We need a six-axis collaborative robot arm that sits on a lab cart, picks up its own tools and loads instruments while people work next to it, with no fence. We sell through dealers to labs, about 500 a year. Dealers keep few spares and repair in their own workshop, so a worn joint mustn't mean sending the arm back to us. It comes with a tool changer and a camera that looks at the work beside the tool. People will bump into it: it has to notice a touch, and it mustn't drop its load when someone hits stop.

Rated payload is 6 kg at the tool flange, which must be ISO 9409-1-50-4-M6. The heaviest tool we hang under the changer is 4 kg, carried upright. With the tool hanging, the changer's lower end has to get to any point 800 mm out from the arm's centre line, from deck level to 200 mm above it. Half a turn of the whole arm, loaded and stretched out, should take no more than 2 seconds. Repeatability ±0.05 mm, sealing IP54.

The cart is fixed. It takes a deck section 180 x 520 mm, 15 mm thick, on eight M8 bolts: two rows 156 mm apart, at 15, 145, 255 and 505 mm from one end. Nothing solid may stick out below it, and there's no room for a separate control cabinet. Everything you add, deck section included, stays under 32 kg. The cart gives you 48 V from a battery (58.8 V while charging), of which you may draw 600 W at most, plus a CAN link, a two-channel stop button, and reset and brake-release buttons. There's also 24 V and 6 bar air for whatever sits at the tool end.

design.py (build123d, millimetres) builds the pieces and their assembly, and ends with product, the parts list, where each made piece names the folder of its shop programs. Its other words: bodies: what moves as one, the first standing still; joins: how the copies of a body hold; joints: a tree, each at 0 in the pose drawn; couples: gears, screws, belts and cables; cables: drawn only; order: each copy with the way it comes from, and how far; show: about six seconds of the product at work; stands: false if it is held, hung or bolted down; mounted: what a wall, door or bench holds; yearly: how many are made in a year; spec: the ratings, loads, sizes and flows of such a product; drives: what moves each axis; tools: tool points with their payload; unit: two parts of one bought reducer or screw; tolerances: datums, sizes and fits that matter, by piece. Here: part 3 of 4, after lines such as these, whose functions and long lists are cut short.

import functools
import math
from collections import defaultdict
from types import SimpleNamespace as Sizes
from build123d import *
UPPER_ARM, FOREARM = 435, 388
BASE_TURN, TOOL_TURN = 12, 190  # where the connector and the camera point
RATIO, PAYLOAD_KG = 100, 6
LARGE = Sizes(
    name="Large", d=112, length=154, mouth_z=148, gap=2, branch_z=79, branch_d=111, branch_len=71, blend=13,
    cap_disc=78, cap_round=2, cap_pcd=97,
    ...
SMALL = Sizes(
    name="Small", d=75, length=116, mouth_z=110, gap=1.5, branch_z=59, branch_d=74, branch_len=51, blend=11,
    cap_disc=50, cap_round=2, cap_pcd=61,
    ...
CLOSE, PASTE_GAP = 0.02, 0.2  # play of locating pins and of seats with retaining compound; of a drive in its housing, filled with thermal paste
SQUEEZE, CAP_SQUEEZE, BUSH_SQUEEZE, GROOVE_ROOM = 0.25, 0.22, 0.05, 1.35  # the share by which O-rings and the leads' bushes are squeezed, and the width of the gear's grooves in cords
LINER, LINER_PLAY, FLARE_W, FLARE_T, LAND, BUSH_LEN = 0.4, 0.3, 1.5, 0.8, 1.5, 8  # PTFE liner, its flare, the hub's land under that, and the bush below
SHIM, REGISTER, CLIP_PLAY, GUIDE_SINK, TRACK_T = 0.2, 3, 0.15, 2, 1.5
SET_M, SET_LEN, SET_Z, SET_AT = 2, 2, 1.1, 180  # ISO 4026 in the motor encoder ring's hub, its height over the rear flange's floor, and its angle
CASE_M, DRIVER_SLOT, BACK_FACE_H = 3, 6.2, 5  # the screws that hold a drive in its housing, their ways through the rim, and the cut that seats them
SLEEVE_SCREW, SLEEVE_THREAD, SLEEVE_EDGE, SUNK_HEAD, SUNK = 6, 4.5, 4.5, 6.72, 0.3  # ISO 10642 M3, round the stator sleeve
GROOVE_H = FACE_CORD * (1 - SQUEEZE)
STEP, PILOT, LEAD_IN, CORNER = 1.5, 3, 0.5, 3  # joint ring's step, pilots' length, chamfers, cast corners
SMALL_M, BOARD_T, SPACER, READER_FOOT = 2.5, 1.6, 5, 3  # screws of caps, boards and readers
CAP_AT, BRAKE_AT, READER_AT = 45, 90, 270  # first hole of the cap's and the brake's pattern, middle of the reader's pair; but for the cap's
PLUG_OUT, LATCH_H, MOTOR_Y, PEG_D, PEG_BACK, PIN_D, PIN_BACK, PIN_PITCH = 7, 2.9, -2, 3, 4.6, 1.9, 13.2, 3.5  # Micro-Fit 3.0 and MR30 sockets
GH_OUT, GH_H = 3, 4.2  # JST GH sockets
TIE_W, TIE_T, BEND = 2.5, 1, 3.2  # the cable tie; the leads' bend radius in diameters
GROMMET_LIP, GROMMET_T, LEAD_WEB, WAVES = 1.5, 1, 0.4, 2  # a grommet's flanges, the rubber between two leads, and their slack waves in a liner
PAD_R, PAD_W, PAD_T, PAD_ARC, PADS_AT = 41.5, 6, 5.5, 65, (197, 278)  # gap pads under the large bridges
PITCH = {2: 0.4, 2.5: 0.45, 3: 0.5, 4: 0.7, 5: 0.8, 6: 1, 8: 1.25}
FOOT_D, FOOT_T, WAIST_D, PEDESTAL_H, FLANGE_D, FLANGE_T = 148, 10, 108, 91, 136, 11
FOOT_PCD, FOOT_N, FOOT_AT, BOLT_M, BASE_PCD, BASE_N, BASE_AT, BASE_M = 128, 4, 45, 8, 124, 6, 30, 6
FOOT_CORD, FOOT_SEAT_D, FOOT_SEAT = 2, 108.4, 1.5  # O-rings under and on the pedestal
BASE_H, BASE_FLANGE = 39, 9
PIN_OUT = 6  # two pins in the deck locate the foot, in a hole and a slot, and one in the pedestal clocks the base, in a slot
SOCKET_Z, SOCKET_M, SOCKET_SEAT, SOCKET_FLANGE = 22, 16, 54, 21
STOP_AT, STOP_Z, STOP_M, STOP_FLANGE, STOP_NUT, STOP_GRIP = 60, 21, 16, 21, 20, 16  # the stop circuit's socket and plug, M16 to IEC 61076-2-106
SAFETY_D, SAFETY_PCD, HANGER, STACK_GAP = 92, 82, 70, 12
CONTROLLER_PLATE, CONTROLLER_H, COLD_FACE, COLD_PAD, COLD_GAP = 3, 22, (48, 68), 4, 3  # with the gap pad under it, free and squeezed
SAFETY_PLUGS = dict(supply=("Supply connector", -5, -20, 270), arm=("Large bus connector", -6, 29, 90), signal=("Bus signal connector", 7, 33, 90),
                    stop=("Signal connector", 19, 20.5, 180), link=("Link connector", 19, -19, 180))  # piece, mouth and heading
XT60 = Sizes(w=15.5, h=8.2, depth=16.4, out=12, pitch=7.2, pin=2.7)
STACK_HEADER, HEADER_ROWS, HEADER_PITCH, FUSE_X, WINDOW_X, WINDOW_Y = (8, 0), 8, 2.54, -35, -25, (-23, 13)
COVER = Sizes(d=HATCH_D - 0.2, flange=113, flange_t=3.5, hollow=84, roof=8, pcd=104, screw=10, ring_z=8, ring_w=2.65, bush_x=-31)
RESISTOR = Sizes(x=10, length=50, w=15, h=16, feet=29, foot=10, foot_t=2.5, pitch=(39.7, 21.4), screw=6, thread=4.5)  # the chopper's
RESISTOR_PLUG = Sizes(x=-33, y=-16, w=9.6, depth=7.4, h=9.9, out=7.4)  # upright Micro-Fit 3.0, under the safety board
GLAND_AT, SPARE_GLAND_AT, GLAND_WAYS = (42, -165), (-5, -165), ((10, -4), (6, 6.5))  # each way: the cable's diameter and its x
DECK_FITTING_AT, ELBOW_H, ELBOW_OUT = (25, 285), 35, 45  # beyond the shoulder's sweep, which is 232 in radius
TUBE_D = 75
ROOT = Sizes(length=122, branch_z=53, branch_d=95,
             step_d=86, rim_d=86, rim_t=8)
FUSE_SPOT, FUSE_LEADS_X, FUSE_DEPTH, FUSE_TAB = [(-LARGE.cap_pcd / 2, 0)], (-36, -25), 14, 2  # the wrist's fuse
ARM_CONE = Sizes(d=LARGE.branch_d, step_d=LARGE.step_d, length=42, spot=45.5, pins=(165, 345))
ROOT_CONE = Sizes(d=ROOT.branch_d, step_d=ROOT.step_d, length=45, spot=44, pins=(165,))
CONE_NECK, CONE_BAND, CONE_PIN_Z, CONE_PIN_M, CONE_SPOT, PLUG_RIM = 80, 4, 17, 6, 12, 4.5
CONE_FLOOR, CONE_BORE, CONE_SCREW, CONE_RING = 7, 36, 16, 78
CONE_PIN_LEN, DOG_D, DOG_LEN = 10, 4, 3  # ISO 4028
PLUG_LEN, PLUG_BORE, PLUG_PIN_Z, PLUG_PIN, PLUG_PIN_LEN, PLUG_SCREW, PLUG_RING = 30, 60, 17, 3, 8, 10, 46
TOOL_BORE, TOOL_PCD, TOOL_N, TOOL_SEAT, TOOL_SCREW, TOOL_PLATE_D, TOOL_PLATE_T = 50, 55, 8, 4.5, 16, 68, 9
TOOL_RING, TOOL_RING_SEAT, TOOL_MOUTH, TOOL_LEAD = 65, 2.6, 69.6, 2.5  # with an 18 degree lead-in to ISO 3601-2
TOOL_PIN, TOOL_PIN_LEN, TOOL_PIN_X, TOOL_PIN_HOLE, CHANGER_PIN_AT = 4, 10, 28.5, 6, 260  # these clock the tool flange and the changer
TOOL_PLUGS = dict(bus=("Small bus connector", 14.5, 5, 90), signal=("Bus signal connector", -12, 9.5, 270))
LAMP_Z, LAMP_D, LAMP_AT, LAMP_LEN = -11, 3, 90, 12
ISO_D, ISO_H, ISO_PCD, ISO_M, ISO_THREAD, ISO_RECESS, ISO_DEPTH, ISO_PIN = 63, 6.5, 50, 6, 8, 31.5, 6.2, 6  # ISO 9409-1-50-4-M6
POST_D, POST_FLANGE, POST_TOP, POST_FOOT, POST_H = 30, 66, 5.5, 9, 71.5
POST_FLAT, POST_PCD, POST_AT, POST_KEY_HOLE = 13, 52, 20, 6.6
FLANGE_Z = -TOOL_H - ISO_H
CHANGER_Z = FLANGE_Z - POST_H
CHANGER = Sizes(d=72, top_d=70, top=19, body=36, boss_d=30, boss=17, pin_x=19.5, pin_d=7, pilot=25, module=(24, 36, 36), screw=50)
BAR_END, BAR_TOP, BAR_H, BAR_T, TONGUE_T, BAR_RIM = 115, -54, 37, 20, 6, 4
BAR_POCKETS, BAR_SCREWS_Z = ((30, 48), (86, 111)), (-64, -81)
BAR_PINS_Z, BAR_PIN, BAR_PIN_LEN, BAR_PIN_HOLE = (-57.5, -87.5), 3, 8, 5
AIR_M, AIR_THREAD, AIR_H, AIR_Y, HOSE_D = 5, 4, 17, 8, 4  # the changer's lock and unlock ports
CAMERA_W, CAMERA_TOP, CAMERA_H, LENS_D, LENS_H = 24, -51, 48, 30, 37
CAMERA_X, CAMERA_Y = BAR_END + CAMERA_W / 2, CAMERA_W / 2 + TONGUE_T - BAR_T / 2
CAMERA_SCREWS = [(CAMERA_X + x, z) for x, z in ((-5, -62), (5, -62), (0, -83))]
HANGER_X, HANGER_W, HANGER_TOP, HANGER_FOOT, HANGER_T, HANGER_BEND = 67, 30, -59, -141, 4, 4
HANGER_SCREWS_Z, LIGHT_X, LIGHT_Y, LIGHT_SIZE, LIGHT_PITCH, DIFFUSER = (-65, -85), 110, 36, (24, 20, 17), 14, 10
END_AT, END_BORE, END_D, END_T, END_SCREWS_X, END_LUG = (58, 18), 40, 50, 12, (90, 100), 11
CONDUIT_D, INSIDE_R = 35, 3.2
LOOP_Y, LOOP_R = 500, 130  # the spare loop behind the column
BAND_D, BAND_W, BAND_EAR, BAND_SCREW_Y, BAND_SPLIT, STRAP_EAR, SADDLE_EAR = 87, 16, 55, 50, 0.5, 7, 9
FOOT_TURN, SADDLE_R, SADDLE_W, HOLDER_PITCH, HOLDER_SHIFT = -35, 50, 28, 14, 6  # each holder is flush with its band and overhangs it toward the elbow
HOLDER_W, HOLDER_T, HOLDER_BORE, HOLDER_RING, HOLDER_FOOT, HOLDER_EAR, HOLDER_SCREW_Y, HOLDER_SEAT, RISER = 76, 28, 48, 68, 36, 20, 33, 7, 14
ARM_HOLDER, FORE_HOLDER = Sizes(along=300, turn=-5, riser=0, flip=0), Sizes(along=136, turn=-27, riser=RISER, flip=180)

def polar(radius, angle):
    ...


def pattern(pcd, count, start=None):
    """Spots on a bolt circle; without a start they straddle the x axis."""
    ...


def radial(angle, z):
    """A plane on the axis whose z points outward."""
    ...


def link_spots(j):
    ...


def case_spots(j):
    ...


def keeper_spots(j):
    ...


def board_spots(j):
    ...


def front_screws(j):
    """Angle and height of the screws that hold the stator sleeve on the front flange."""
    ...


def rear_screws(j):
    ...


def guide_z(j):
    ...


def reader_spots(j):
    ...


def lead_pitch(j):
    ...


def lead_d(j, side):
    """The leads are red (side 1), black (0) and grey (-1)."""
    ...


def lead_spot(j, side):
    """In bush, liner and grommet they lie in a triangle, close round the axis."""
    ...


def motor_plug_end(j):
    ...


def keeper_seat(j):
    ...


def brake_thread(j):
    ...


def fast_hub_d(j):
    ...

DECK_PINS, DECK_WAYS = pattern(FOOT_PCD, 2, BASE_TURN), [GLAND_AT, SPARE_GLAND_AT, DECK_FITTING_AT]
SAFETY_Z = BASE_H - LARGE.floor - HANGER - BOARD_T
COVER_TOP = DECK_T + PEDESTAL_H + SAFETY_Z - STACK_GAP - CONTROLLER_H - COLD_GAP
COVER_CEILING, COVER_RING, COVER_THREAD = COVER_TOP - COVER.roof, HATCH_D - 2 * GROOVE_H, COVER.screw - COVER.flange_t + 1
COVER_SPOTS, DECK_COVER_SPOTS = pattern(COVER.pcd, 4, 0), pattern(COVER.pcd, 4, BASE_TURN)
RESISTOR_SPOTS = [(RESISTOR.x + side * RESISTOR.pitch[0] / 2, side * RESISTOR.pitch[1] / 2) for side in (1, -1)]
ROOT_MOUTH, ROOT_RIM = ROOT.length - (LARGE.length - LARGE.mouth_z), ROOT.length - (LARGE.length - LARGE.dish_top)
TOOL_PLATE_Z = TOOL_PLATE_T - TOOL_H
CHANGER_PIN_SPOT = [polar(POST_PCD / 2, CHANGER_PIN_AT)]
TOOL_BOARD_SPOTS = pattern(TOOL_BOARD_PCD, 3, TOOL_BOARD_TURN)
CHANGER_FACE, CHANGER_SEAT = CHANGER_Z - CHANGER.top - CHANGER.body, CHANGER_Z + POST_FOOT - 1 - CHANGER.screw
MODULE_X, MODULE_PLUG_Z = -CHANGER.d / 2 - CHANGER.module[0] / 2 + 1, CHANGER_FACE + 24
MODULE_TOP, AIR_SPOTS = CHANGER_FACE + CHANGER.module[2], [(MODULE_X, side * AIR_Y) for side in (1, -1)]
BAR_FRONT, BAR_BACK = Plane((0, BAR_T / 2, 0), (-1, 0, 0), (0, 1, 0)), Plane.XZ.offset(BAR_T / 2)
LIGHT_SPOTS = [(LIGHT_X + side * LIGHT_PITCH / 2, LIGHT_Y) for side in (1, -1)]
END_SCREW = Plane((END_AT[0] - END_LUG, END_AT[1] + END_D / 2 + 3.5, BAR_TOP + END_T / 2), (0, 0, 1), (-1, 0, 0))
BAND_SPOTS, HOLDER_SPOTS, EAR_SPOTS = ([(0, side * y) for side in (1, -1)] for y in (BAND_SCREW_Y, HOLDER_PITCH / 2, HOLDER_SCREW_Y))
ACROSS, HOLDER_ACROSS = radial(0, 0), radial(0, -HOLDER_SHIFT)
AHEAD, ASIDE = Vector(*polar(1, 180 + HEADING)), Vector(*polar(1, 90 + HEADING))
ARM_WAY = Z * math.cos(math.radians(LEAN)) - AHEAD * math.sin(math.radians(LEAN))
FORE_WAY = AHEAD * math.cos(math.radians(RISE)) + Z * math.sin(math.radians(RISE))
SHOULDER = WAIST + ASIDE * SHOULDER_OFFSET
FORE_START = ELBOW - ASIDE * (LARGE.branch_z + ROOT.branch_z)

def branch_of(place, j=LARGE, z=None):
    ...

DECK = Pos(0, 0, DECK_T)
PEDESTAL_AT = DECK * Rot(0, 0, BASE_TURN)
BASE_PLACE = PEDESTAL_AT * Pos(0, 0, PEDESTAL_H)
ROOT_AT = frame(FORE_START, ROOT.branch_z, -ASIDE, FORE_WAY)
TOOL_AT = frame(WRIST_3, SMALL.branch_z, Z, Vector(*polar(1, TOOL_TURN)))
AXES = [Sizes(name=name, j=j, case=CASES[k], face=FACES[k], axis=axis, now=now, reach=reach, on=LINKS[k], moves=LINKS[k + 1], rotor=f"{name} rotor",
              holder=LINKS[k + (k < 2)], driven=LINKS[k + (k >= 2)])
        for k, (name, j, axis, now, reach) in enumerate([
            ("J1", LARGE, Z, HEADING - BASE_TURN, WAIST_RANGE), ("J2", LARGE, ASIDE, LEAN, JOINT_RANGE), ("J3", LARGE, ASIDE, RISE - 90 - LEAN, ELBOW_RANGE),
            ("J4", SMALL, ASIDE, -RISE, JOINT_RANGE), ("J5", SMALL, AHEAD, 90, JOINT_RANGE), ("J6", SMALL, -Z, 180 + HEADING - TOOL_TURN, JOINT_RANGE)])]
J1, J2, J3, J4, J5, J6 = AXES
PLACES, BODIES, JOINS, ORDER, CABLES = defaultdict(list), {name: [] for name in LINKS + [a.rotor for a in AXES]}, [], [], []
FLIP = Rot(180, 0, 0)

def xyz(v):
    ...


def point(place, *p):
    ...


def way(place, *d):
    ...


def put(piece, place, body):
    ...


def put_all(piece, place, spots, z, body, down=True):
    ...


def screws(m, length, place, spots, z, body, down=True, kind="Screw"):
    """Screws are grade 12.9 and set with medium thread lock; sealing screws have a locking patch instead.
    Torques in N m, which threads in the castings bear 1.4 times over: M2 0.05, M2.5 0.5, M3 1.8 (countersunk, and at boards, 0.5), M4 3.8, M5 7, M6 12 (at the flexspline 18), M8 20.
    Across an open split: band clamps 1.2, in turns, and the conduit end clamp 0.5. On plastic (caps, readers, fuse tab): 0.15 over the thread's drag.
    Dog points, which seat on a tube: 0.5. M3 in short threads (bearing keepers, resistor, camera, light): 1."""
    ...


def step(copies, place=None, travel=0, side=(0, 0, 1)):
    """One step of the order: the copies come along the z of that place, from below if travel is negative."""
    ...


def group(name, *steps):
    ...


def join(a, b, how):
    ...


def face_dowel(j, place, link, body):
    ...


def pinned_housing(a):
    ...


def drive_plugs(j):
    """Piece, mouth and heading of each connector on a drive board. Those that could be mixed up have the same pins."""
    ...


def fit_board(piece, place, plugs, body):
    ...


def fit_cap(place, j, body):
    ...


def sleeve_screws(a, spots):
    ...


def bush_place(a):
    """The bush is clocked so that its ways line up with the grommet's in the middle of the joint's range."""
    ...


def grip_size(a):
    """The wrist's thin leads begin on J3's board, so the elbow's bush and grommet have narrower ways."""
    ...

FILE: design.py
def build_drive(a, link):
    """The steps that build a drive upright on the bench, on the link whose face it turns. With its leads threaded and pinned, it is run in and calibrated there.
    The circular spline's screws are tightened in turns while the shaft is turned slowly, until the current is even.
    The gear is packed with strain wave gear grease, NLGI 2. Anaerobic sealant goes on the pilots of hub and retainer, and under the heads of the link, keeper and flexspline screws.
    The rear bearing slides onto its seat warm, at 80 C, and is never driven on cold: nothing but the front bearing's balls backs the shaft by then. One that has been drawn off is renewed.
    It comes apart the same way, and no bond is broken: reader and encoder rings; rear flange with the brake, which draws the rear bearing off; stator sleeve;
    shaft; flexspline; then the link's screws lie open. So each size of drive is one set of spares, and fits every link."""
    j, at, out, deep, sunk = a.j, a.case, a.face, a.j.length, a.j.gear_cord * (1 - SQUEEZE) / 2
    fixed, slow, fast = (lambda piece, place=place, body=body, z=0: put(f"{j.name} {piece}", place * Pos(0, 0, z), body) for place, body in ((at, a.holder), (out, a.driven), (at, a.rotor)))
    hub, a.cup, clamp, tube, lining, slow_ring = map(slow, ("output hub", "flexspline", "retainer", "cable tube", "cable liner", "output encoder ring"))
    shaft, a.magnets, a.wave, brake, fast_ring, clip = map(fast, ("motor shaft", "motor rotor", "wave generator", "brake disc", "motor encoder ring", "retaining ring"))
    case, front, seal, rear, sleeve, a.stator = map(fixed, ("gear sleeve", "front flange", "shaft seal", "rear flange", "stator sleeve", "motor stator"))
    bush, set_at = put(f"{grip_size(a)} lead bush", bush_place(a), a.driven), at * radial(SET_AT, j.dish_floor + SET_Z).offset(j.tail_d / 2 - CLOSE / 2 + SET_LEN).location
    front_rings = [fixed("front bearing outer ring", z=j.front_z), fast("front bearing inner ring", z=j.front_z)]
    rear_rings = [fixed("rear bearing outer ring", z=j.rear_z), fast("rear bearing inner ring", z=j.rear_z)]
    tube_rings = [fast("tube bearing outer ring", z=guide_z(j)), slow("tube bearing inner ring", z=guide_z(j))]
    for first, second in ((tube, clamp), (a.magnets, shaft), (a.stator, sleeve), (front_rings[0], front), (tube_rings[0], shaft)):
        join(first, second, "glue")
    for first, second in ((seal, front), (front_rings[1], shaft), (rear_rings[1], shaft), (tube_rings[1], tube), (slow_ring, tube), (bush, hub)):
        join(first, second, "press")
    join(clip, shaft, "snap")
    output = group(f"{a.name} hub", step(hub), step(bush, out, -12))
    bearing = group(f"{a.name} output bearing", step([fixed("crossed roller bearing outer ring"), slow("crossed roller bearing inner ring")]),
                    step(fixed("bearing O-ring", z=j.roller_top - sunk), at, 5), step(case, at, 10), step(screws(CASE_M, j.keeper_screw, at, keeper_spots(j), keeper_seat(j), a.holder, False), at, -25))
    spline = group(f"{a.name} circular spline", step(fixed("circular spline")), step(fixed("spline O-ring", z=j.spline_z + sunk), at, -5),
                   step(fixed("spline O-ring", z=j.spline_top - sunk), at, 5))  # grease keeps them in their grooves
    liner = group(f"{a.name} cable tube", step(clamp), step(tube, at, 15), step(lining, at, -deep))  # bonded on a mandrel that holds both on one axis
    flange = group(f"{a.name} front flange", step(front), step(front_rings, at, 10))
    spindle = group(f"{a.name} shaft", step(shaft), step(a.magnets, at, -50), step(flange, at, -25), step(clip, at, -15), step(seal, at, -15), step(a.wave, at, -10),
                    step(screws(j.nose_m, j.nose_screw, at, pattern(j.nose_pcd, 4), j.spline_z, a.rotor, False), at, -20))
    stator = group(f"{a.name} stator", step(sleeve), step([a.stator, fixed("motor windings")], at, 70))
    return [
        face_dowel(j, out, link, a.driven), step(slow("joint ring"), out, 10), step(output, out, 10), step(bearing, at, 25),
        step(screws(j.link_m, j.link_screw, out, link_spots(j), j.link_seat, a.driven), at, 70), step(slow("friction shim"), at, 50), step(a.cup, at, 50), step(liner, at, 50),
        step(screws(j.cup_m, j.cup_screw, out, pattern(j.cup_pcd, j.cup_n), j.retainer_top, a.driven), at, deep), step(spline, at, deep), step(spindle, at, deep),
        step(screws(j.m, j.spline_screw, at, pattern(j.spline_pcd, j.spline_n), j.plate_top, a.holder), at, deep), step(stator, at, deep), *sleeve_screws(a, front_screws(j)),
        step([fixed("brake body"), brake], at, 40),  # released from the bench's supply, so that its disc floats onto the flats in view
        step(rear_rings, at, 25), step(fixed("wave spring", z=j.rear_z + j.rear_w), at, 20), step(rear, at, 25), *sleeve_screws(a, rear_screws(j)),
        step(screws(j.brake_m, j.brake_screw, at, pattern(j.brake_pcd, 3, BRAKE_AT), j.dish_floor, a.holder), at, 25), step(tube_rings, at, 15), step(fast_ring, at, 15),
        step(put("Set screw", set_at, a.rotor), set_at, j.d / 2), step(slow_ring, at, 15),
        step(fixed("encoder reader"), at, 15), step(screws(SMALL_M, 8, at, reader_spots(j), j.dish_floor + READER_FOOT, a.holder), at, 20)]


def fit_grommet(a, place, card, body, travel):
    grommet = put(f"{grip_size(a)} lead grommet", place, body)
    join(grommet, card, "press")
    return step(grommet, place, travel)


def close_joint(a):
    """Joins two links. They part the same way: cap, plugs, grommet and board off, then the screws on the web; the drive stays whole."""
    j, at = a.j, a.case
    board_at = at * Pos(0, 0, j.board_z)
    card, steps = fit_board(f"{j.name} drive board", board_at, drive_plugs(j), a.holder)
    ORDER.extend([step(screws(CASE_M, j.case_screw, at, case_spots(j), j.web_seat, a.holder), at, j.length), step(put_all("Board spacer", at, board_spots(j), j.dish_top, a.holder), at, 20)])
    if j is LARGE:
        pads = [put("Gap pad", at * Pos(0, 0, j.dish_top) * Rot(0, 0, angle), a.holder) for angle in PADS_AT]
        steps.append(step(pads, at, -10))
        for pad in pads:
            join(pad, card, "glue")
    ORDER.extend([step(group(f"{a.name} board", *steps), at, 20), step(screws(SMALL_M, 12, at, board_spots(j), j.board_z + BOARD_T, a.holder), at, 25),
                  fit_grommet(a, board_at, card, a.holder, 20)])
    fit_cap(at, j, a.holder)


def fit_cone(piece, j, place, link, body, floor, length, seal):
    pin, cord, part = face_dowel(j, place, link, body), put(seal, place * Pos(0, 0, GROOVE_H / 2), body), put(piece, place, body)
    return part, [pin, step(cord, place, 10), step(part, place, 10), step(screws(j.link_m, length, place, link_spots(j), floor, body), place, 55)]


def pin_tube(place, angles, body):
    """The dog clocks the tube while its bond cures; the screw's shoulder seats on the tube."""
    places = [place * radial(angle, CONE_PIN_Z).offset(TUBE_D / 2 + CONE_PIN_LEN - DOG_LEN).location for angle in angles]
    return [step(put("Dog point screw", at, body), at, 25) for at in places]


def fit_holder(start, axis, h, body):
    at = Plane(start + axis * h.along, ASIDE.cross(axis), axis).location * Rot(0, 0, h.turn)
    saddle_at, ring_at = at * Rot(0, 0, -FOOT_TURN), at * Rot(h.flip, 0, 0) * Pos(SADDLE_R + h.riser + HOLDER_FOOT, 0, HOLDER_SHIFT)
    strap_at, across = saddle_at * Rot(0, 0, 180), ACROSS.location
    saddle, strap = put("Band saddle", saddle_at, body), put("Band strap", strap_at, body)
    ORDER.extend([step(saddle, saddle_at * across, 45), step(strap, strap_at * across, 45), step(screws(5, 16, strap_at * across, BAND_SPOTS, STRAP_EAR, body), strap_at * across, 70)])
    if h.riser:
        ORDER.append(step(put("Holder riser", at * across * Pos(0, 0, SADDLE_R), body), at * across, 10))
    ORDER.extend([step(put("Holder base", ring_at, body), at * across, 10),
                  step(screws(5, 30 if h.riser else 16, ring_at * HOLDER_ACROSS.location, HOLDER_SPOTS, HOLDER_SEAT - HOLDER_FOOT, body), at * across, 60),
                  step(put("Conduit sleeve", ring_at, body), at * across, 30), step(put("Holder cap", ring_at, body), at * across, 30),
                  step(screws(4, 30, ring_at * across, EAR_SPOTS, HOLDER_EAR, body), at * across, 30)])
    return ring_at * Rot(h.flip, 0, 0)


# ---------------------------------------------------------------- base
ROOF_Z = BASE_H - LARGE.floor
SAFETY_AT, COVER_AT = BASE_PLACE * Pos(0, 0, SAFETY_Z), Rot(0, 0, BASE_TURN)
RESISTOR_AT, RESISTOR_PLUG_AT = COVER_AT * Pos(0, 0, COVER_CEILING), SAFETY_AT * Pos(RESISTOR_PLUG.x, RESISTOR_PLUG.y)
COVER_BUSH_AT = RESISTOR_AT * Pos(COVER.bush_x, 0, PILOT)
SOCKET_AT, STOP_PLACE = (BASE_PLACE * radial(angle, z).offset(SOCKET_SEAT).location for angle, z in ((0, SOCKET_Z), (STOP_AT, STOP_Z)))
pedestal, base, stack_spots = put("Pedestal", PEDESTAL_AT, "base"), put("Base", BASE_PLACE, "base"), pattern(SAFETY_PCD, 4)
deck, foot_spots = put("Deck plate", Location(), "base"), pattern(FOOT_PCD, FOOT_N, FOOT_AT)
foot_screws = [{"put": [copy], "path": [[0, 0, 24], xyz(way(PEDESTAL_AT, *spot, 0))]} for spot, copy in zip(foot_spots, screws(BOLT_M, 20, PEDESTAL_AT, foot_spots, FOOT_T, "base"))]
base_pin, deck_pins = put("Dowel 6x16", BASE_PLACE * Pos(-BASE_PCD / 2, 0, PIN_OUT - 16), "base"), put_all("Dowel 6x16", DECK, DECK_PINS, PIN_OUT - 16, "base")
safety_board, steps = fit_board("Safety board", SAFETY_AT, SAFETY_PLUGS, "base")

under_board = [put("Stacking header", SAFETY_AT * Pos(*STACK_HEADER), "base"), put("Resistor connector", RESISTOR_PLUG_AT, "base")]
cover, cover_bush, cold_pad = put("Cooling cover", COVER_AT, "base"), put("Small lead bush", COVER_BUSH_AT, "base"), put("Controller pad", COVER_AT * Pos(0, 0, COVER_TOP), "base")
for copy in under_board:
    join(copy, safety_board, "solder")
for first, second in ((base_pin, pedestal), (cover_bush, cover), *((pin, deck) for pin in deck_pins)):
    join(first, second, "press")
join(cold_pad, cover, "glue")
card = group("safety board", *steps, step(under_board, SAFETY_AT, -10))
cooler = group("cooling cover", step(cover), step(put("Cover O-ring", COVER_AT * Pos(0, 0, COVER.ring_z + COVER.ring_w / 2), "base"), DECK, 25),
               step(put("Chopper resistor", RESISTOR_AT, "base"), DECK, -25), step(screws(3, RESISTOR.screw, RESISTOR_AT, RESISTOR_SPOTS, -RESISTOR.foot_t, "base", False), DECK, -25),
               step(cover_bush, DECK, 12), step(cold_pad, DECK, 5))
filled = group("base", step(base), step(put("Base socket", SOCKET_AT, "base"), SOCKET_AT, 15), step(put("Stop socket", STOP_PLACE, "base"), STOP_PLACE, 15), *build_drive(J1, base),
               step(put_all("Board hanger", BASE_PLACE, stack_spots, ROOF_Z, "base", False), BASE_PLACE, -45), step(card, BASE_PLACE, -25),
               step(put_all("Controller spacer", SAFETY_AT, stack_spots, 0, "base", False), BASE_PLACE, -15), step(put("Controller", SAFETY_AT * Pos(0, 0, -STACK_GAP), "base"), BASE_PLACE, -15),
               step(screws(3, 8, SAFETY_AT, stack_spots, -STACK_GAP - CONTROLLER_PLATE, "base", False), BASE_PLACE, -35))
low_seal, high_seal = (put("Pedestal O-ring", DECK * Pos(0, 0, z), "base") for z in (FOOT_SEAT / 2, PEDESTAL_H - FOOT_SEAT / 2))
ORDER.extend([step(group("deck", step(deck), step(deck_pins, DECK, 15))), step(low_seal, DECK, 5), step(pedestal, DECK, 10), *foot_screws, step(high_seal, DECK, 5),
              step(base_pin, BASE_PLACE, 15), step(filled, BASE_PLACE, 85), step(screws(BASE_M, 20, BASE_PLACE, pattern(BASE_PCD, BASE_N, BASE_AT), BASE_FLANGE, "base"), BASE_PLACE, 55),
              step(cooler, DECK, -40), step(put_all("Cover screw", COVER_AT, COVER_SPOTS, SUNK, "base", False), DECK, -15)])

# ---------------------------------------------------------------- turret and upper arm
for a in AXES:
    a.housing = put(f"{a.j.name} housing", a.case, a.holder)
ORDER.append(step(group("turret", *pinned_housing(J1), *build_drive(J2, J1.housing)), J1.case, LARGE.length))
close_joint(J1)
# Each arm's housings, cones and tube are bonded into one frame, which holds nothing that wears.
LOWER_AT, UPPER_AT = branch_of(J2.case), branch_of(J3.case)
lower_cone, lower_steps = fit_cone("Arm cone", LARGE, LOWER_AT, J2.housing, "upper arm", CONE_FLOOR, CONE_SCREW, "Cone O-ring")
upper_cone, upper_steps = fit_cone("Arm cone", LARGE, UPPER_AT, J3.housing, "upper arm", CONE_FLOOR, CONE_SCREW, "Cone O-ring")
upper_tube, elbow = put("Upper arm tube", LOWER_AT * Pos(0, 0, CONE_FLOOR), "upper arm"), group("J3 housing", *pinned_housing(J3), *upper_steps)
ORDER.append(step(group("upper arm", *pinned_housing(J2), *lower_steps, step(upper_tube, LOWER_AT, 40), *pin_tube(LOWER_AT, ARM_CONE.pins, "upper arm"),
                        step(elbow, LOWER_AT, 40), *pin_tube(UPPER_AT, ARM_CONE.pins, "upper arm")), J2.case, LARGE.length))
close_joint(J2)

# ---------------------------------------------------------------- elbow and forearm
FORE_AT, PLUG_AT, FUSE_AT = branch_of(ROOT_AT, LARGE, ROOT.branch_z), branch_of(J4.case, SMALL), ROOT_AT * Pos(0, 0, ROOT_RIM)
root, fore_tube = put("Forearm root", ROOT_AT, "forearm"), put("Forearm tube", FORE_AT * Pos(0, 0, CONE_FLOOR), "forearm")
root_cone, root_steps = fit_cone("Forearm cone", LARGE, FORE_AT, root, "forearm", CONE_FLOOR, CONE_SCREW, "Cone O-ring")
tube_plug, plug_steps = fit_cone("Tube plug", SMALL, PLUG_AT, J4.housing, "forearm", PLUG_RIM, PLUG_SCREW, "Plug O-ring")
pin_at = PLUG_AT * radial(180, PLUG_PIN_Z).offset(TUBE_D / 2 - PLUG_PIN_LEN).location
plug_pin, wrist = put(f"Dowel {PLUG_PIN}x{PLUG_PIN_LEN}", pin_at, "forearm"), group("J4 housing", *pinned_housing(J4), *plug_steps)
join(plug_pin, tube_plug, "press")
for tube, end in ((upper_tube, lower_cone), (upper_tube, upper_cone), (fore_tube, root_cone), (fore_tube, tube_plug)):
    join(tube, end, "glue")
ORDER.append(step(group("forearm", step(root), *root_steps, step(fore_tube, FORE_AT, 45), *pin_tube(FORE_AT, ROOT_CONE.pins, "forearm"), step(wrist, FORE_AT, 30), step(plug_pin, pin_at, 15),
                        *build_drive(J3, root), step(put("Wrist fuse", FUSE_AT, "forearm"), ROOT_AT, 35), step(screws(SMALL_M, 8, FUSE_AT, FUSE_SPOT, FUSE_TAB, "forearm"), ROOT_AT, 25)),
                  J3.case, -LARGE.length))
close_joint(J3)
fit_cap(ROOT_AT * Pos(0, 0, ROOT.length - LARGE.length), LARGE, "forearm")

# ---------------------------------------------------------------- wrist and tool flange
for inner, outer in ((J4, J5), (J5, J6)):
    ORDER.append(step(group(outer.holder, *pinned_housing(outer), *build_drive(inner, outer.housing)), inner.case, -SMALL.length))
    close_joint(inner)
TOOL_BOARD_Z = -SMALL.floor - SPACER
TOOL_BOARD_AT = TOOL_AT * Pos(0, 0, TOOL_BOARD_Z) * FLIP
tool_housing, tool_flange = put("Tool housing", TOOL_AT, "tool"), put("Tool flange", TOOL_AT, "tool")
lamp_at = TOOL_AT * radial(LAMP_AT, LAMP_Z).offset(SMALL.d / 2 - LAMP_LEN).location
lamp, flange_pin = put("Light pipe", lamp_at, "tool"), put(f"Dowel {TOOL_PIN}x{TOOL_PIN_LEN}", TOOL_AT * Pos(TOOL_PIN_X, 0, TOOL_PLATE_Z - TOOL_PIN_LEN / 2), "tool")
join(lamp, tool_housing, "press")
join(flange_pin, tool_housing, "press")
tool_board, steps = fit_board("Tool board", TOOL_BOARD_AT, TOOL_PLUGS, "tool")
card = group("tool board", *steps)
plate = group("tool flange", step(tool_flange), step(put("Flange O-ring", TOOL_AT * Pos(0, 0, TOOL_PLATE_Z - TOOL_RING_SEAT / 2), "tool"), TOOL_AT, 10))
ORDER.append(step(group("tool end", step(tool_housing), step(flange_pin, TOOL_AT, -20), step(lamp, lamp_at, 15),
                        *build_drive(J6, tool_housing), step(put_all("Board spacer", TOOL_AT, TOOL_BOARD_SPOTS, TOOL_BOARD_Z, "tool"), TOOL_AT, -35), step(card, TOOL_AT, -35),
                        step(screws(SMALL_M, 12, TOOL_BOARD_AT, TOOL_BOARD_SPOTS, BOARD_T, "tool"), TOOL_AT, -40),
                        fit_grommet(J6, bush_place(J6) * Pos(0, 0, TOOL_BOARD_Z - BOARD_T), tool_board, "tool", -30), step(plate, TOOL_AT, -15),
                        step(screws(SMALL_M, TOOL_SCREW, TOOL_AT, pattern(TOOL_PCD, TOOL_N), FLANGE_Z + TOOL_SEAT, "tool", False, "Sealing screw"), TOOL_AT, -25)), TOOL_AT, -SMALL.length))
close_joint(J6)

# ---------------------------------------------------------------- post, camera and changer
FRONT_AT, BACK_AT, CLAMP_AT = (TOOL_AT * plane.location for plane in (BAR_FRONT, BAR_BACK, END_SCREW))
tool_pin, post, camera = put("Dowel 6x12", TOOL_AT * Pos(-ISO_PCD / 2, 0, FLANGE_Z - POST_TOP), "tool"), put("Tool post", TOOL_AT, "tool"), put("Camera", TOOL_AT, "tool")
lens, end_clamp = put("Lens", TOOL_AT * Pos(CAMERA_X, CAMERA_Y, CAMERA_TOP - CAMERA_H), "tool"), put("Conduit end clamp", TOOL_AT, "tool")
conduit_end = put("Conduit end", TOOL_AT * Pos(*END_AT, BAR_TOP), "tool")
changer_pin = put(f"Dowel {TOOL_PIN}x{TOOL_PIN_LEN}", TOOL_AT * Pos(*CHANGER_PIN_SPOT[0], CHANGER_Z - TOOL_PIN_LEN / 2), "tool")
bar_pins = [put(f"Dowel {BAR_PIN}x{BAR_PIN_LEN}", TOOL_AT * radial(0, z).offset(POST_FLAT - BAR_PIN_LEN / 2).location, "tool") for z in BAR_PINS_Z]
for copy in (tool_pin, changer_pin, *bar_pins):
    join(copy, post, "press")
join(conduit_end, end_clamp, "clamp")
lit = group("light", step([put("Light", TOOL_AT, "tool"), put("Light window", TOOL_AT, "tool")]), step(put("Light hanger", TOOL_AT, "tool"), TOOL_AT, 10),
            step(screws(3, 8, TOOL_AT, LIGHT_SPOTS, HANGER_FOOT + HANGER_T, "tool"), TOOL_AT, 15))
eye = group("camera bracket", step(put("Camera bracket", TOOL_AT, "tool")), step(camera, FRONT_AT, 25), step(screws(3, 10, BACK_AT, CAMERA_SCREWS, 0, "tool"), BACK_AT, 15),
            step(lens, TOOL_AT, -10), step(end_clamp, TOOL_AT, 10), step(screws(4, 20, TOOL_AT, [(x, 3) for x in END_SCREWS_X], BAR_TOP + END_T, "tool"), TOOL_AT, 25),
            step(conduit_end, TOOL_AT, 15), step(screws(4, 20, CLAMP_AT, [(0, 0)], 0, "tool"), CLAMP_AT, 25), step(lit, FRONT_AT, 25),
            step(screws(4, 10, FRONT_AT, [(-HANGER_X, z) for z in HANGER_SCREWS_Z], HANGER_T, "tool"), FRONT_AT, 15))
ORDER.append(step(group("tool post", step(post), step(tool_pin, TOOL_AT, 15), step(changer_pin, TOOL_AT, -10), step(bar_pins, TOOL_AT, 10, (1, 0, 0))), TOOL_AT, -10))
for spot, copy in zip(pattern(ISO_PCD, 4), screws(ISO_M, 12, TOOL_AT, pattern(ISO_PCD, 4), FLANGE_Z - POST_TOP, "tool", False)):
    ORDER.append({"put": [copy], "path": [[0, 0, -14], xyz(way(TOOL_AT, *spot, 0))]})
ORDER.extend([step(eye, TOOL_AT, 30, (1, 0, 0)),
              step([screws(5, 35, TOOL_AT * radial(180, z).location, [(0, 0)], POST_FLAT, "tool")[0] for z in BAR_SCREWS_Z], TOOL_AT, -40, (1, 0, 0))])
changer = [put(f"Changer {part}", TOOL_AT, "tool") for part in ("top plate", "body", "signal module", "plug")]
changer += [put("Changer sensor", TOOL_AT * radial(angle, CHANGER_Z - 10).offset(CHANGER.top_d / 2 - 4).location, "tool") for angle in (72, 108)]
post_tie = put("Post tie", TOOL_AT, "tool")
join(post_tie, post, "tie")
ORDER.extend([step(group("changer", step(changer), step(put_all("Air fitting", TOOL_AT, AIR_SPOTS, MODULE_TOP, "tool"), TOOL_AT, 10)), TOOL_AT, -10),
              step(screws(5, CHANGER.screw, TOOL_AT, pattern(POST_PCD, 4, POST_AT), CHANGER_SEAT, "tool", False), TOOL_AT, -70), {"put": [post_tie], "in_place": "tied"}])

# ---------------------------------------------------------------- conduit holders, name plate and deck fittings
ARM_RING, FORE_RING = fit_holder(SHOULDER, ARM_WAY, ARM_HOLDER, "upper arm"), fit_holder(FORE_START, FORE_WAY, FORE_HOLDER, "forearm")
name_plate, base_plug = put("Name plate", J1.case * Pos(0, 0, LARGE.branch_z) * Rot(0, 0, 180), "turret"), put("Base plug", SOCKET_AT, "base")
join(name_plate, J1.housing, "glue")
deck_fittings = [put("Deck gland", DECK * Pos(*GLAND_AT), "base"), put("Spare deck gland", DECK * Pos(*SPARE_GLAND_AT), "base"), put("Deck conduit fitting", DECK * Pos(*DECK_FITTING_AT) * Rot(0, 0, 90), "base")]
ORDER.extend([step(name_plate, J1.case, -10, (1, 0, 0)), step(base_plug, SOCKET_AT, 15), step(put("Stop plug", STOP_PLACE, "base"), STOP_PLACE, 15), step(deck_fittings, PEDESTAL_AT, 20)])


# ================================================================ cables but for the conduit and the lines at the base and the tool
# Supply, 48 V (58.8 V at most, on charge), 20 A blade fuse: the cart's battery, base plug, base socket, safety board. The controller holds the draw to 600 W, even in peaks.
#   A 1 A fuse feeds the controller, through the stacking header, and the buttons. The cart's CAN link comes through the same socket.
# Stop button (two channels), reset button and brake release button, all on the cart: stop plug, stop socket, safety board. Each channel holds one of two
#   force-guided relays. The controller sees it open and brakes the arm; 0.4 s later both relays drop, and stay so until reset. A welded one bars the reset.
# Enable rail, 48 V, 2 A fuse, through both relays in series: it alone feeds each drive's brake, gate drivers (12 V, 0.5 A), processor and encoders (3.3 V, 0.15 A).
#   When it fails, each brake's coil is emptied into a 48 V clamp, and the brake bites within 20 ms. A capacitor keeps the drive alive for 30 ms (the large one for 100),
#   and it shorts its windings meanwhile: the tool sinks 2 mm at most.
#   The release button feeds the rail with the motor bus dead, in series with a second contact of the controller. That closes only for a fresh press after a stop,
#   and the drives then short their windings and ease the one brake that the controller names. The controller reads both buttons, and won't start while either is stuck.
# Motor bus, 48 V: a MOSFET switch that the relays enable charges it at 1 A. Braking energy goes back through it to the battery, or, over 60.3 V, through a 5 A fuse
#   into the chopper's resistor (440 W) in the cooling cover. A timer drops the relays once that has been live for a second, or for a ninth of the time;
#   its thermostat lies in the first stop channel, and the controller reads it back.
# The motor bus (red, black) and a four-core lead (grey: enable rail on two cores, CAN) go from board to board: safety board, J1, J2, J3, a 7.5 A fuse
#   in the forearm root, J4, J5, J6, tool board. The controller holds the wrist to 7 A. Each lead stays with one link, and is pinned on its bench.
#   Each pole is 0.75 mm2; as far as J3 it is three such cores, one to a contact, drawn as one wire
# From each drive board run three phase leads to the motor (large 15 A, peak 22; small 2.3 A, peak 6), twin leads to the winding's thermistor and, from
#   two low-side switches, to the brake (48 V, held at half that), and a flat cable to the reader of both encoders.
# The tool board ends the CAN pair, and its lamp shows that the motor bus is live.
# The cart feeds camera, light (24 V) and the changer's signals and air (lock and unlock, 6 bar) through the conduit; these lines are drawn only where they leave it
def at_(body, place, p, d=None):
    return [body, xyz(point(place, *p))] + ([xyz(way(place, *d).normalized())] if d else [])


def backward(points):
    return [[p[0], p[1], [-c for c in p[2]]] for p in points[::-1]]


def cable(d, colour, points):
    CABLES.append({"d": d, "finish": f"{colour} plastic", "through": points})


def through_tube(a, side):
    """From its plug in an arch to the grommet, and down the liner to the bush. There the three leads lie slack, in waves, and untwisted in the middle of the range.
    At either end of it their way is 0.1 mm longer, and the waves hold 1.5 mm (in the small joints 0.25)."""
    j, (x, y), r = a.j, lead_spot(a.j, side), BEND * lead_d(a.j, side)
    top, low, bush = j.board_z + BOARD_T, BUSH_LEN - PILOT, bush_place(a)
    plug = ((j.signal_at[0] - GH_OUT, j.signal_at[1], top + GH_H / 2), (-1, 0, 0)) if side < 0 else ((-side * lead_pitch(j), j.tube_y - PLUG_OUT, top + j.bus_h / 2), (0, -1, 0))
    arch = [at_(a.holder, a.case, *p) for p in (plug, ((x, y + r, top + r), (0, -1, 0)), ((x, y, top), (0, 0, -1)), ((x, y, j.board_z - GROMMET_T), (0, 0, -1)))]
    sway, twist = (j.tube_bore - LINER_PLAY - j.pair) / 2 - LINER - math.hypot(x, y), (a.case.inverse() * bush).orientation.Z
    waves = [at_(a.holder if share < 0.5 else a.driven, a.case * Rot(0, 0, share * twist), (x + sway * (-1) ** k, y, j.board_z + share * (low - j.board_z)), (0, 0, -1))
             for k in range(2 * WAVES) for share in [(k + 1) / (2 * WAVES + 1)]]
    return arch + waves + [at_(a.driven, bush, (x, y, z), (0, 0, -1)) for z in (low, -PILOT)]


def through_branch(a, side, onward=False):
    """From its plug at the board's edge, past rim and sleeve, into the branch: to the next joint's bush, or onward into a tube."""
    j, e, x, r = a.j, side * lead_pitch(a.j), a.j.pcd / 2, 16
    start, y = j.bus_x + PLUG_OUT, -j.bus_y if side < 0 else j.bus_y + e - lead_pitch(j) / 2
    z, inward = j.board_z + BOARD_T + (GH_H if side < 0 else j.bus_h) / 2, (e - y) / 4
    points = [((start, y, z), (x - start, inward, 0)), ((x, y + 2 * inward, z - x + start), (0, inward, start - x)), ((x, e, j.rim_z - CORNER), (0, 0, -1)), ((x, e, j.branch_z + r), (0, 0, -1))]
    return [at_(a.holder, a.case, *p) for p in points + onward * [((x + r, e, j.branch_z), (1, 0, 0))]]


def from_safety_board(plug, out, height, aside, rise):
    """Out of a plug, and up in half a circle that leaves slack to lower the board."""
    _, x, y, heading = SAFETY_PLUGS[plug]
    place = SAFETY_AT * Pos(x, y, BOARD_T + height / 2) * Rot(0, 0, heading)
    return [at_("base", place, *p) for p in (((out, aside, 0), (1, 0, 0)), ((out + rise, aside, rise), (0, 0, 1)), ((out, aside, 2 * rise), (-1, 0, 0)))]


def to_tool_board(side):
    """On through the board's grommet, and in a loop to its plug, which can be drawn and lifted."""
    (x, y), r, (_, to_x, to_y, _) = lead_spot(SMALL, side), BEND * SMALL.pair, TOOL_PLUGS["signal" if side < 0 else "bus"]
    x, to_x, rise = -x, to_x - (side - 0.5) * lead_pitch(SMALL) * (side >= 0), BOARD_T + r
    loop = ([((x - r, y, rise), (-1, 0, 0)), ((to_x, to_y - GH_OUT, BOARD_T + GH_H / 2), (0, 1, 0))] if side < 0 else
            [((x, y + r, rise), (0, 1, 0)), (((x + to_x) / 2, to_y + PLUG_OUT + (to_x - x) / 2, rise - 1), (1, 0, 0)), ((to_x, to_y + PLUG_OUT, BOARD_T + SMALL.bus_h / 2), (0, -1, 0))])
    return [at_("tool", TOOL_BOARD_AT, *p) for p in [((x, y, BOARD_T), (0, 0, 1)), *loop]]


for side, colour in ((1, "red"), (0, "black"), (-1, "grey")):
    (big, e), (thin, f) = ((lead_d(j, side), side * lead_pitch(j)) for j in (LARGE, SMALL))
    start = from_safety_board("signal", GH_OUT, GH_H, 0, 9) if side < 0 else from_safety_board("arm", PLUG_OUT, LARGE.bus_h, lead_pitch(LARGE) / 2 - e, 9)
    cable(big, colour, start + [at_("base", SAFETY_AT, (e - 3, 12 + e, 36), (0, -1, 1.5))] + backward(through_tube(J1, side)))
    cable(big, colour, through_branch(J1, side) + backward(through_tube(J2, side)))
    cable(big, colour, through_branch(J2, side, True) + [at_("upper arm", J2.case, (UPPER_ARM / 2, 0, LARGE.branch_z + e), (1, 0, 0))] + backward(through_branch(J3, side, True)))
    start = through_tube(J3, side)
    if side > 0:
        cable(thin, colour, start + [at_("forearm", FUSE_AT, (FUSE_LEADS_X[0], 0, -FUSE_DEPTH), (0, 0, 1))])
        start = [at_("forearm", FUSE_AT, (FUSE_LEADS_X[1], 0, -FUSE_DEPTH), (0, 0, -1))]
    else:
        start.append(at_("forearm", ROOT_AT, (0, -f, ROOT.branch_z - 25), (0, 0, 1)))
    cable(thin, colour, start + [at_("forearm", ROOT_AT, (25, -f, ROOT.branch_z), (1, 0, 0))] + backward(through_branch(J4, side, True)))
    for inner, outer in ((J4, J5), (J5, J6)):
        cable(thin, colour, through_tube(inner, side) + backward(through_branch(outer, side)))
    cable(thin, colour, through_tube(J6, side) + to_tool_board(side))
    # The resistor's two leads and its thermostat's twin lead, with a loop that lets the cover down far enough to pull their plug
    (x, y), p = lead_spot(SMALL, side), RESISTOR_PLUG
    cable(thin, colour, [at_("base", RESISTOR_AT, (RESISTOR.x - RESISTOR.length / 2, 1.5 * x, y - RESISTOR.h / 2), (-1, 0, 0))]
          + [at_("base", COVER_BUSH_AT, (x, y, z), (0, 0, 1)) for z in (-PILOT, BUSH_LEN - PILOT)]
          + [at_("base", COVER_AT * Pos(x, 0, COVER_TOP - y), *q) for q in (((-29, 8, 7.5), (0, 1, 0)), ((-27, 19, 7.5), (0, 1, 0)), ((-34, 26, 8.5), (-1, 0, 0)), ((-41, 19, 9.5), (0, -1, 0)),
                                                                            ((-38, -6, 11), (0.2, -1, 0.1)))]
          + [at_("base", RESISTOR_PLUG_AT, (x, y, -p.h - p.out), (0, 0, 1))])
for side, colour in ((1, "red"), (-1, "black")):
    cable(3, colour, from_safety_board("supply", XT60.out, XT60.h, side * XT60.pitch / 2, 12)
          + [at_("base", SAFETY_AT, (8 + 2 * side, -8 - 2 * side, 48), (1, 1, 1)), at_("base", SOCKET_AT, (2, 2 * side, -8), (0, 0, 1))])
cable(2, "grey", from_safety_board("link", GH_OUT, GH_H, 0, 14) + [at_("base", SOCKET_AT, (-3, 0, -8), (0, 0, 1))])
cable(3, "grey", from_safety_board("stop", GH_OUT, GH_H, 0, 12)[:2] + [at_("base", STOP_PLACE, (0, 0, -8), (0, 0, 1))])

for a in AXES:
    j, top, r = a.j, a.j.stack_z + a.j.stack + a.j.coil, a.j.stator_d / 2 - a.j.phase / 2 - 0.7
    z, end, bend = j.board_z + BOARD_T + GH_H / 2, motor_plug_end(j), BEND * j.phase
    leads = [(j.phase, colour, y, (-end, y, z)) for k, colour in ((-1, "yellow"), (0, "green"), (1, "blue")) for y in [MOTOR_Y + k * (j.phase + 0.6)]]
    for d, colour, y, plug in leads + [(1, "brown", j.notch / 2 - 4, (j.brake_at[0] - GH_OUT, j.brake_at[1] + 1.5, z))]:
        x = math.sqrt(r * r - y * y)
        cable(d, colour, [at_(a.holder, a.case, *p) for p in (((j.phase - x, y, top), (0, 0, 1)), ((-x, y, j.brake_z + 2), (0, 0, 1)), ((-x, y, j.dish_z), (0, 0, 1)),
                                                              ((-end - bend, y, z - bend), (0, 0, 1)), (plug, (1, 0, 0)))])
    y = j.notch / 2 - 2.5
    cable(1, "white", [at_(a.holder, a.case, *p) for p in (((-math.sqrt((j.brake_d / 2 - 0.4) ** 2 - y * y), y, j.dish_z), (0, 0, 1)), ((-end - 3.5, y, z - bend), (0, 0, 1)),
                                                           ((j.brake_at[0] - GH_OUT, j.brake_at[1] - 1.5, z), (1, 0, 0)))])
    y, low = -j.board_d / 2 + 2, j.track_top + 1.5
    cable(0.5, "orange", [at_(a.holder, a.case, *p) for p in (((0, 1.6 - j.dish_d / 2, low), (0, -1, 0)), ((0, y + 2, low + 0.5), (0, -1, 0)), ((0, y - 0.6, (low + z) / 2), (0, 0, 1)),
                                                              ((0, y + 2, z), (0, 1, 0)), ((0, -j.encoder_y - GH_OUT, z), (0, 1, 0)))])
for (d, x), start in zip(GLAND_WAYS, ([at_("base", SOCKET_AT, (-18.4, 18.4, 46), (-1, 1, 0)), at_("base", DECK, (70, -90, 72))],
                                      [at_("base", STOP_PLACE, (0, 24, 34), (0, 1, 0)), at_("base", DECK, (118, 22, 86)), at_("base", DECK, (108, -60, 66)), at_("base", DECK, (66, -132, 62))])):
    cable(d, "black", start + [at_("base", DECK, (GLAND_AT[0] + x, GLAND_AT[1], z), (0, 0, -1)) for z in (28, 5)])
# Corrugated conduit, size 29. From the deck to the first holder it is 975 long; round column and shoulder, the ends of J1's and J2's ranges take 910.
# Between the holders it is 520 long, in a bow behind the elbow
LOOP = [at_("base", DECK, (DECK_FITTING_AT[0], LOOP_Y + y, ELBOW_H + LOOP_R + z), (0, -z, y)) for y, z in (polar(LOOP_R, angle) for angle in range(-90, 91, 45))]
cable(CONDUIT_D, "black", [
    at_("base", DECK, (DECK_FITTING_AT[0], DECK_FITTING_AT[1] + 21, ELBOW_H), (0, 1, 0)), *LOOP, at_("base", DECK, (16, 360, 295), (0, -1, 0)),
    at_("upper arm", DECK, (24, 250, 340), (0.18, -0.72, 0.67)), at_("upper arm", ARM_RING, (0, 0, -18), (0, 0, 1)), at_("upper arm", ARM_RING, (0, 0, 18), (0, 0, 1)), at_("upper arm", DECK, (122, 255, 578)), at_("upper arm", DECK, (163, 253, 665)),
    at_("forearm", DECK, (156, 212, 712)), at_("forearm", DECK, (99, 96, 729)), at_("forearm", FORE_RING, (0, 0, -18), (0, 0, 1)), at_("forearm", FORE_RING, (0, 0, 18), (0, 0, 1)),
    at_("forearm", DECK, (-68, -72, 760)), at_("forearm", DECK, (-159, -105, 799)), at_("wrist 1", DECK, (-247, -105, 818)), at_("wrist 2", DECK, (-338, -85, 806)),
    at_("wrist 2", DECK, (-407, -78, 758)), at_("tool", DECK, (-436, -98, 668)), at_("tool", TOOL_AT, (*END_AT, BAR_TOP + END_T + 14), (0, 0, -1)), at_("tool", TOOL_AT, (*END_AT, BAR_TOP + 2), (0, 0, -1))])
for d, points in (
        (9, [((56, 27, -52), (0, 0, -1)), ((60, 32, -90), None), ((39, 42, -112), None), ((17, 44, -91), None), ((-9, 44, -60), None), ((-42, 32, -76), None),
             ((MODULE_X, CHANGER.module[1] / 2 + 7, MODULE_PLUG_Z + 24), (0, 0, -1))]),
        (HOSE_D, [((52, 20, -52), (0, 0, -1)), ((58, 25, -89), None), ((39, 35, -110), None), ((17, 37, -89), None), ((-9, 36, -59), None), ((-42, 20, -73), None), ((*AIR_SPOTS[0], MODULE_TOP + AIR_H), (0, 0, -1))]),
        (HOSE_D, [((57, 17, -52), (0, 0, -1)), ((58, 20, -88), None), ((40, 30, -109), None), ((17, 32, -88), None), ((-9, 31, -58), None), ((-42, 8, -70), None), ((*AIR_SPOTS[1], MODULE_TOP + AIR_H), (0, 0, -1))]),
        (5, [((66, 20, -52), (0, 0, -1)), ((88, 24, -76), None), ((110, 24, -52), None), ((120, 20, -12), None), ((131, 8, 3), None), ((CAMERA_X + 5, CAMERA_Y, CAMERA_TOP + 22), (0, 0, -1))]),
        (4, [((63, 28, -52), (0, 0, -1)), ((86, 30, -84), None), ((106, 28, -60), None), ((108, 20, -18), None), ((116, 10, -10), None), ((CAMERA_X - 6, CAMERA_Y, CAMERA_TOP + 22), (0, 0, -1))]),
        (3, [((47, 15, -52), (0, 0, -1)), ((47, 15, -85), None), ((52, 4, -98), None), ((65, 3, -116), None), ((69, 5, -138), None), ((73, 16, -153), None), ((84, 32, -153), None),
             ((LIGHT_X - LIGHT_SIZE[0] / 2, LIGHT_Y, HANGER_FOOT - 8), (1, 0, 0))])):
    cable(d, "black", [at_("tool", TOOL_AT, *p) for p in points])


# ================================================================ pieces
def made(name, material, finish):
    return {name: {"folder": name.lower().replace(" ", "_"), "material": material, "finish": finish}}

def bought(name, what, material, finish, grams, **more):
    return {name: {"bought": what, "material": material, "finish": finish, "grams": grams, **more}}


def thread(m, start, end, male=False, pitch=None):
    return {"male": male, "d": m, "pitch": pitch or PITCH[m], "from": xyz(start), "to": xyz(end)}


def o_ring(name, bore, cord):
    return {name: {"bought": f"ORING {bore}x{cord}", "material": "rubber NBR", "finish": "black rubber"}}


def shaft_bearing(number, bore, d, width):
    """It runs on the dry side of the lip seal, so it holds its own grease, and keeps that from the brake."""
    return f"thin section bearing {bore} x {d} x {width}, radial, {number}, two shields, greased for life"


def steel(d, bore, width):
    return round(math.pi / 4 * (d * d - bore * bore) * width * 0.0066)


GREY, DARK, BLACK, BARE, ALLOY = "#8e969d paint", "#3b4046 anodised aluminium", "#17191c anodised aluminium", "aluminium", "aluminium 6061-T6"


def grip_pieces(size, j, leads):
    ways = f"three ways of {leads.wire}, {leads.wire} and {leads.pair}"
    return [bought(f"{size} lead bush", f"slit cable seal insert {j.cup_bore} x {BUSH_LEN}, {ways}", "rubber NBR", "black rubber", round(j.cup_bore ** 2 / 140, 1)),
            bought(f"{size} lead grommet", f"slit rubber grommet for a {j.board_bore} mm hole, {ways}, {BOARD_T} mm panel", "rubber NBR", "black rubber", round(j.board_bore ** 2 / 250, 1))]


def joint_pieces(j):
    n, g = j.name, j.grams
    gear = f"strain wave reducer, cup component set {j.gear}, {RATIO} to 1, high torque, hollow wave generator, {j.peak} N m peak, with {j.grease} g of grease"
    motor = f"frameless torque motor {j.stator_d} x {j.stack}, bore {j.rotor_bore}, with thermistor, {j.motor}"
    roller = f"bolted crossed roller bearing {j.hub_boss} x {j.roller_d} x {j.roller_top - j.hub_z}, sealed, {j.roller_load}"
    front, rear = shaft_bearing(j.front_bearing, j.nose_d, j.front_d, j.front_w), shaft_bearing(j.rear_bearing, j.tail_d, j.rear_d, j.rear_w)
    brake, encoder = f"spring-applied hollow brake {j.brake}, {j.brake_d} across", f"dual absolute magnetic encoder {j.track_d}, two rings and reader, 19 bit, 3.3 V"
    return [
        made(f"{n} housing", "aluminium A356", GREY), made(f"{n} cap", "PBT-GF30", "#2a2e33 plastic"), made(f"{n} joint ring", "rubber NBR", "black rubber"),
        made(f"{n} output hub", "aluminium 7075-T6", BARE), *[made(f"{n} {piece}", ALLOY, BARE) for piece in ("gear sleeve", "stator sleeve", "front flange", "rear flange")],
        made(f"{n} motor shaft", "alloy steel 42CrMo4", "blackened steel"), made(f"{n} retainer", "steel C45", "blackened steel"), made(f"{n} cable tube", "stainless steel 304", "stainless steel"),
        made(f"{n} drive board", "FR4", "green"),
        bought(f"{n} crossed roller bearing outer ring", roller, "bearing steel", "bright steel", steel(j.roller_d, j.roller_mid, j.roller_top - j.hub_z),
               threads=[thread(CASE_M, (*p, j.roller_top), (*p, j.hub_z)) for p in case_spots(j)]),
        bought(f"{n} crossed roller bearing inner ring", roller, "bearing steel", "bright steel", steel(j.roller_mid, j.hub_boss, j.roller_top - j.hub_z)),
        bought(f"{n} circular spline", gear, "ductile iron", "grey steel", g["spline"]), bought(f"{n} flexspline", gear, "alloy steel", "bright steel", g["cup"]),
        bought(f"{n} wave generator", gear, "bearing steel", "bright steel", g["wave"]), bought(f"{n} motor stator", motor, "laminated silicon steel", "steel", g["stack"]),
        bought(f"{n} motor windings", motor, "copper, potted", "copper", g["coils"]), bought(f"{n} motor rotor", motor, "steel ring with neodymium magnets", "nickel", g["rotor"]),
        bought(f"{n} brake body", brake, "mild steel S235", "zinc steel", g["brake"],
               threads=[thread(j.brake_m, (*p, j.dish_z), (*p, j.dish_z - brake_thread(j))) for p in pattern(j.brake_pcd, 3, BRAKE_AT)]),
        bought(f"{n} brake disc", brake, "steel with linings", "black", g["disc"]),
        bought(f"{n} encoder reader", encoder, "potted board", "black plastic", round(j.track_d / 7)), bought(f"{n} motor encoder ring", encoder, "aluminium with a magnetic track", "black", round(j.track_d ** 2 / 100),
               threads=[thread(SET_M, *((*polar(d / 2, SET_AT), j.dish_floor + SET_Z) for d in (fast_hub_d(j), j.tail_d)))]),
        bought(f"{n} output encoder ring", encoder, "steel with a magnetic track", "black", round(j.slow_d ** 2 / 170)),
        *[bought(f"{n} front bearing {part} ring", front, "bearing steel", "bright steel", round(steel(j.front_d, j.nose_d, j.front_w) * share)) for part, share in (("inner", 0.3), ("outer", 0.55))],
        *[bought(f"{n} rear bearing {part} ring", rear, "bearing steel", "bright steel", round(steel(j.rear_d, j.tail_d, j.rear_w) * share)) for part, share in (("inner", 0.3), ("outer", 0.55))],
        bought(f"{n} shaft seal", f"rotary shaft seal {j.nose_d} x {j.seal_d} x {j.seal_w}, type A, nbr", "rubber NBR", "black rubber", j.seal_w - 1),
        *[bought(f"{n} tube bearing {part} ring", f"thin section bearing {j.tube_d} x {j.guide_d} x {j.guide_w}, radial, two rubber seals", "bearing steel", "bright steel",
                 round(j.guide_d ** 2 * j.guide_w * share / 500, 1)) for part, share in (("inner", 0.4), ("outer", 0.6))],
        *grip_pieces(n, j, j),
        bought(f"{n} retaining ring", f"spiral retaining ring for a {j.nose_d} shaft, groove {j.groove_d} x {j.groove_w}", "spring steel", "blackened steel", round(j.nose_d ** 2 / 900, 1), flexible=True),  # its turns are drawn as one
        bought(f"{n} friction shim", f"diamond-coated friction shim for a size {j.gear} flexspline, {SHIM} thick", "steel", "grey steel", round(j.cup_d ** 2 / 1500, 1)),
        bought(f"{n} cable liner", f"PTFE sleeving {j.tube_bore - LINER_PLAY:g} x {LINER}, one end flared", "PTFE", "white plastic", round(j.tube_bore * j.length / 480, 1)),
        bought(f"{n} wave spring", f"wave spring for a {j.rear_d} bearing, free height {2 * j.spring:g}", "spring steel", "steel", 1),  # drawn as a plain ring of its fitted height
        o_ring(f"{n} cap O-ring", j.mouth_d, j.cord), o_ring(f"{n} spline O-ring", j.spline_ring, j.gear_cord), o_ring(f"{n} bearing O-ring", j.roller_ring, j.gear_cord),
        bought(f"Sealing screw M{SMALL_M}x{j.cap_screw}", f"socket cap screw M{SMALL_M} x {j.cap_screw} with an O-ring under its head and a locking patch", "stainless steel", "blackened steel",
               round(0.3 + j.cap_screw / 32, 1), threads=[thread(SMALL_M, (0, 0, 0), (0, 0, -j.cap_screw), True)]),
        bought(f"{n} bus connector", f"latched 3 mm socket with keyed plug, {'2 x 3, three contacts a pole, 25' if j is LARGE else '1 x 2, 8.5'} A", "PA6", "black plastic", 3 if j is LARGE else 1.5),
        bought(f"{n} motor connector", f"three-pole socket with keyed plug, {30 if j is LARGE else 8.5} A", "PA6", "yellow plastic" if j is LARGE else "black plastic", 3)]


CHANGER_NAME = "pneumatic tool changer 72, robot side, 10 kg, with air and signal module"
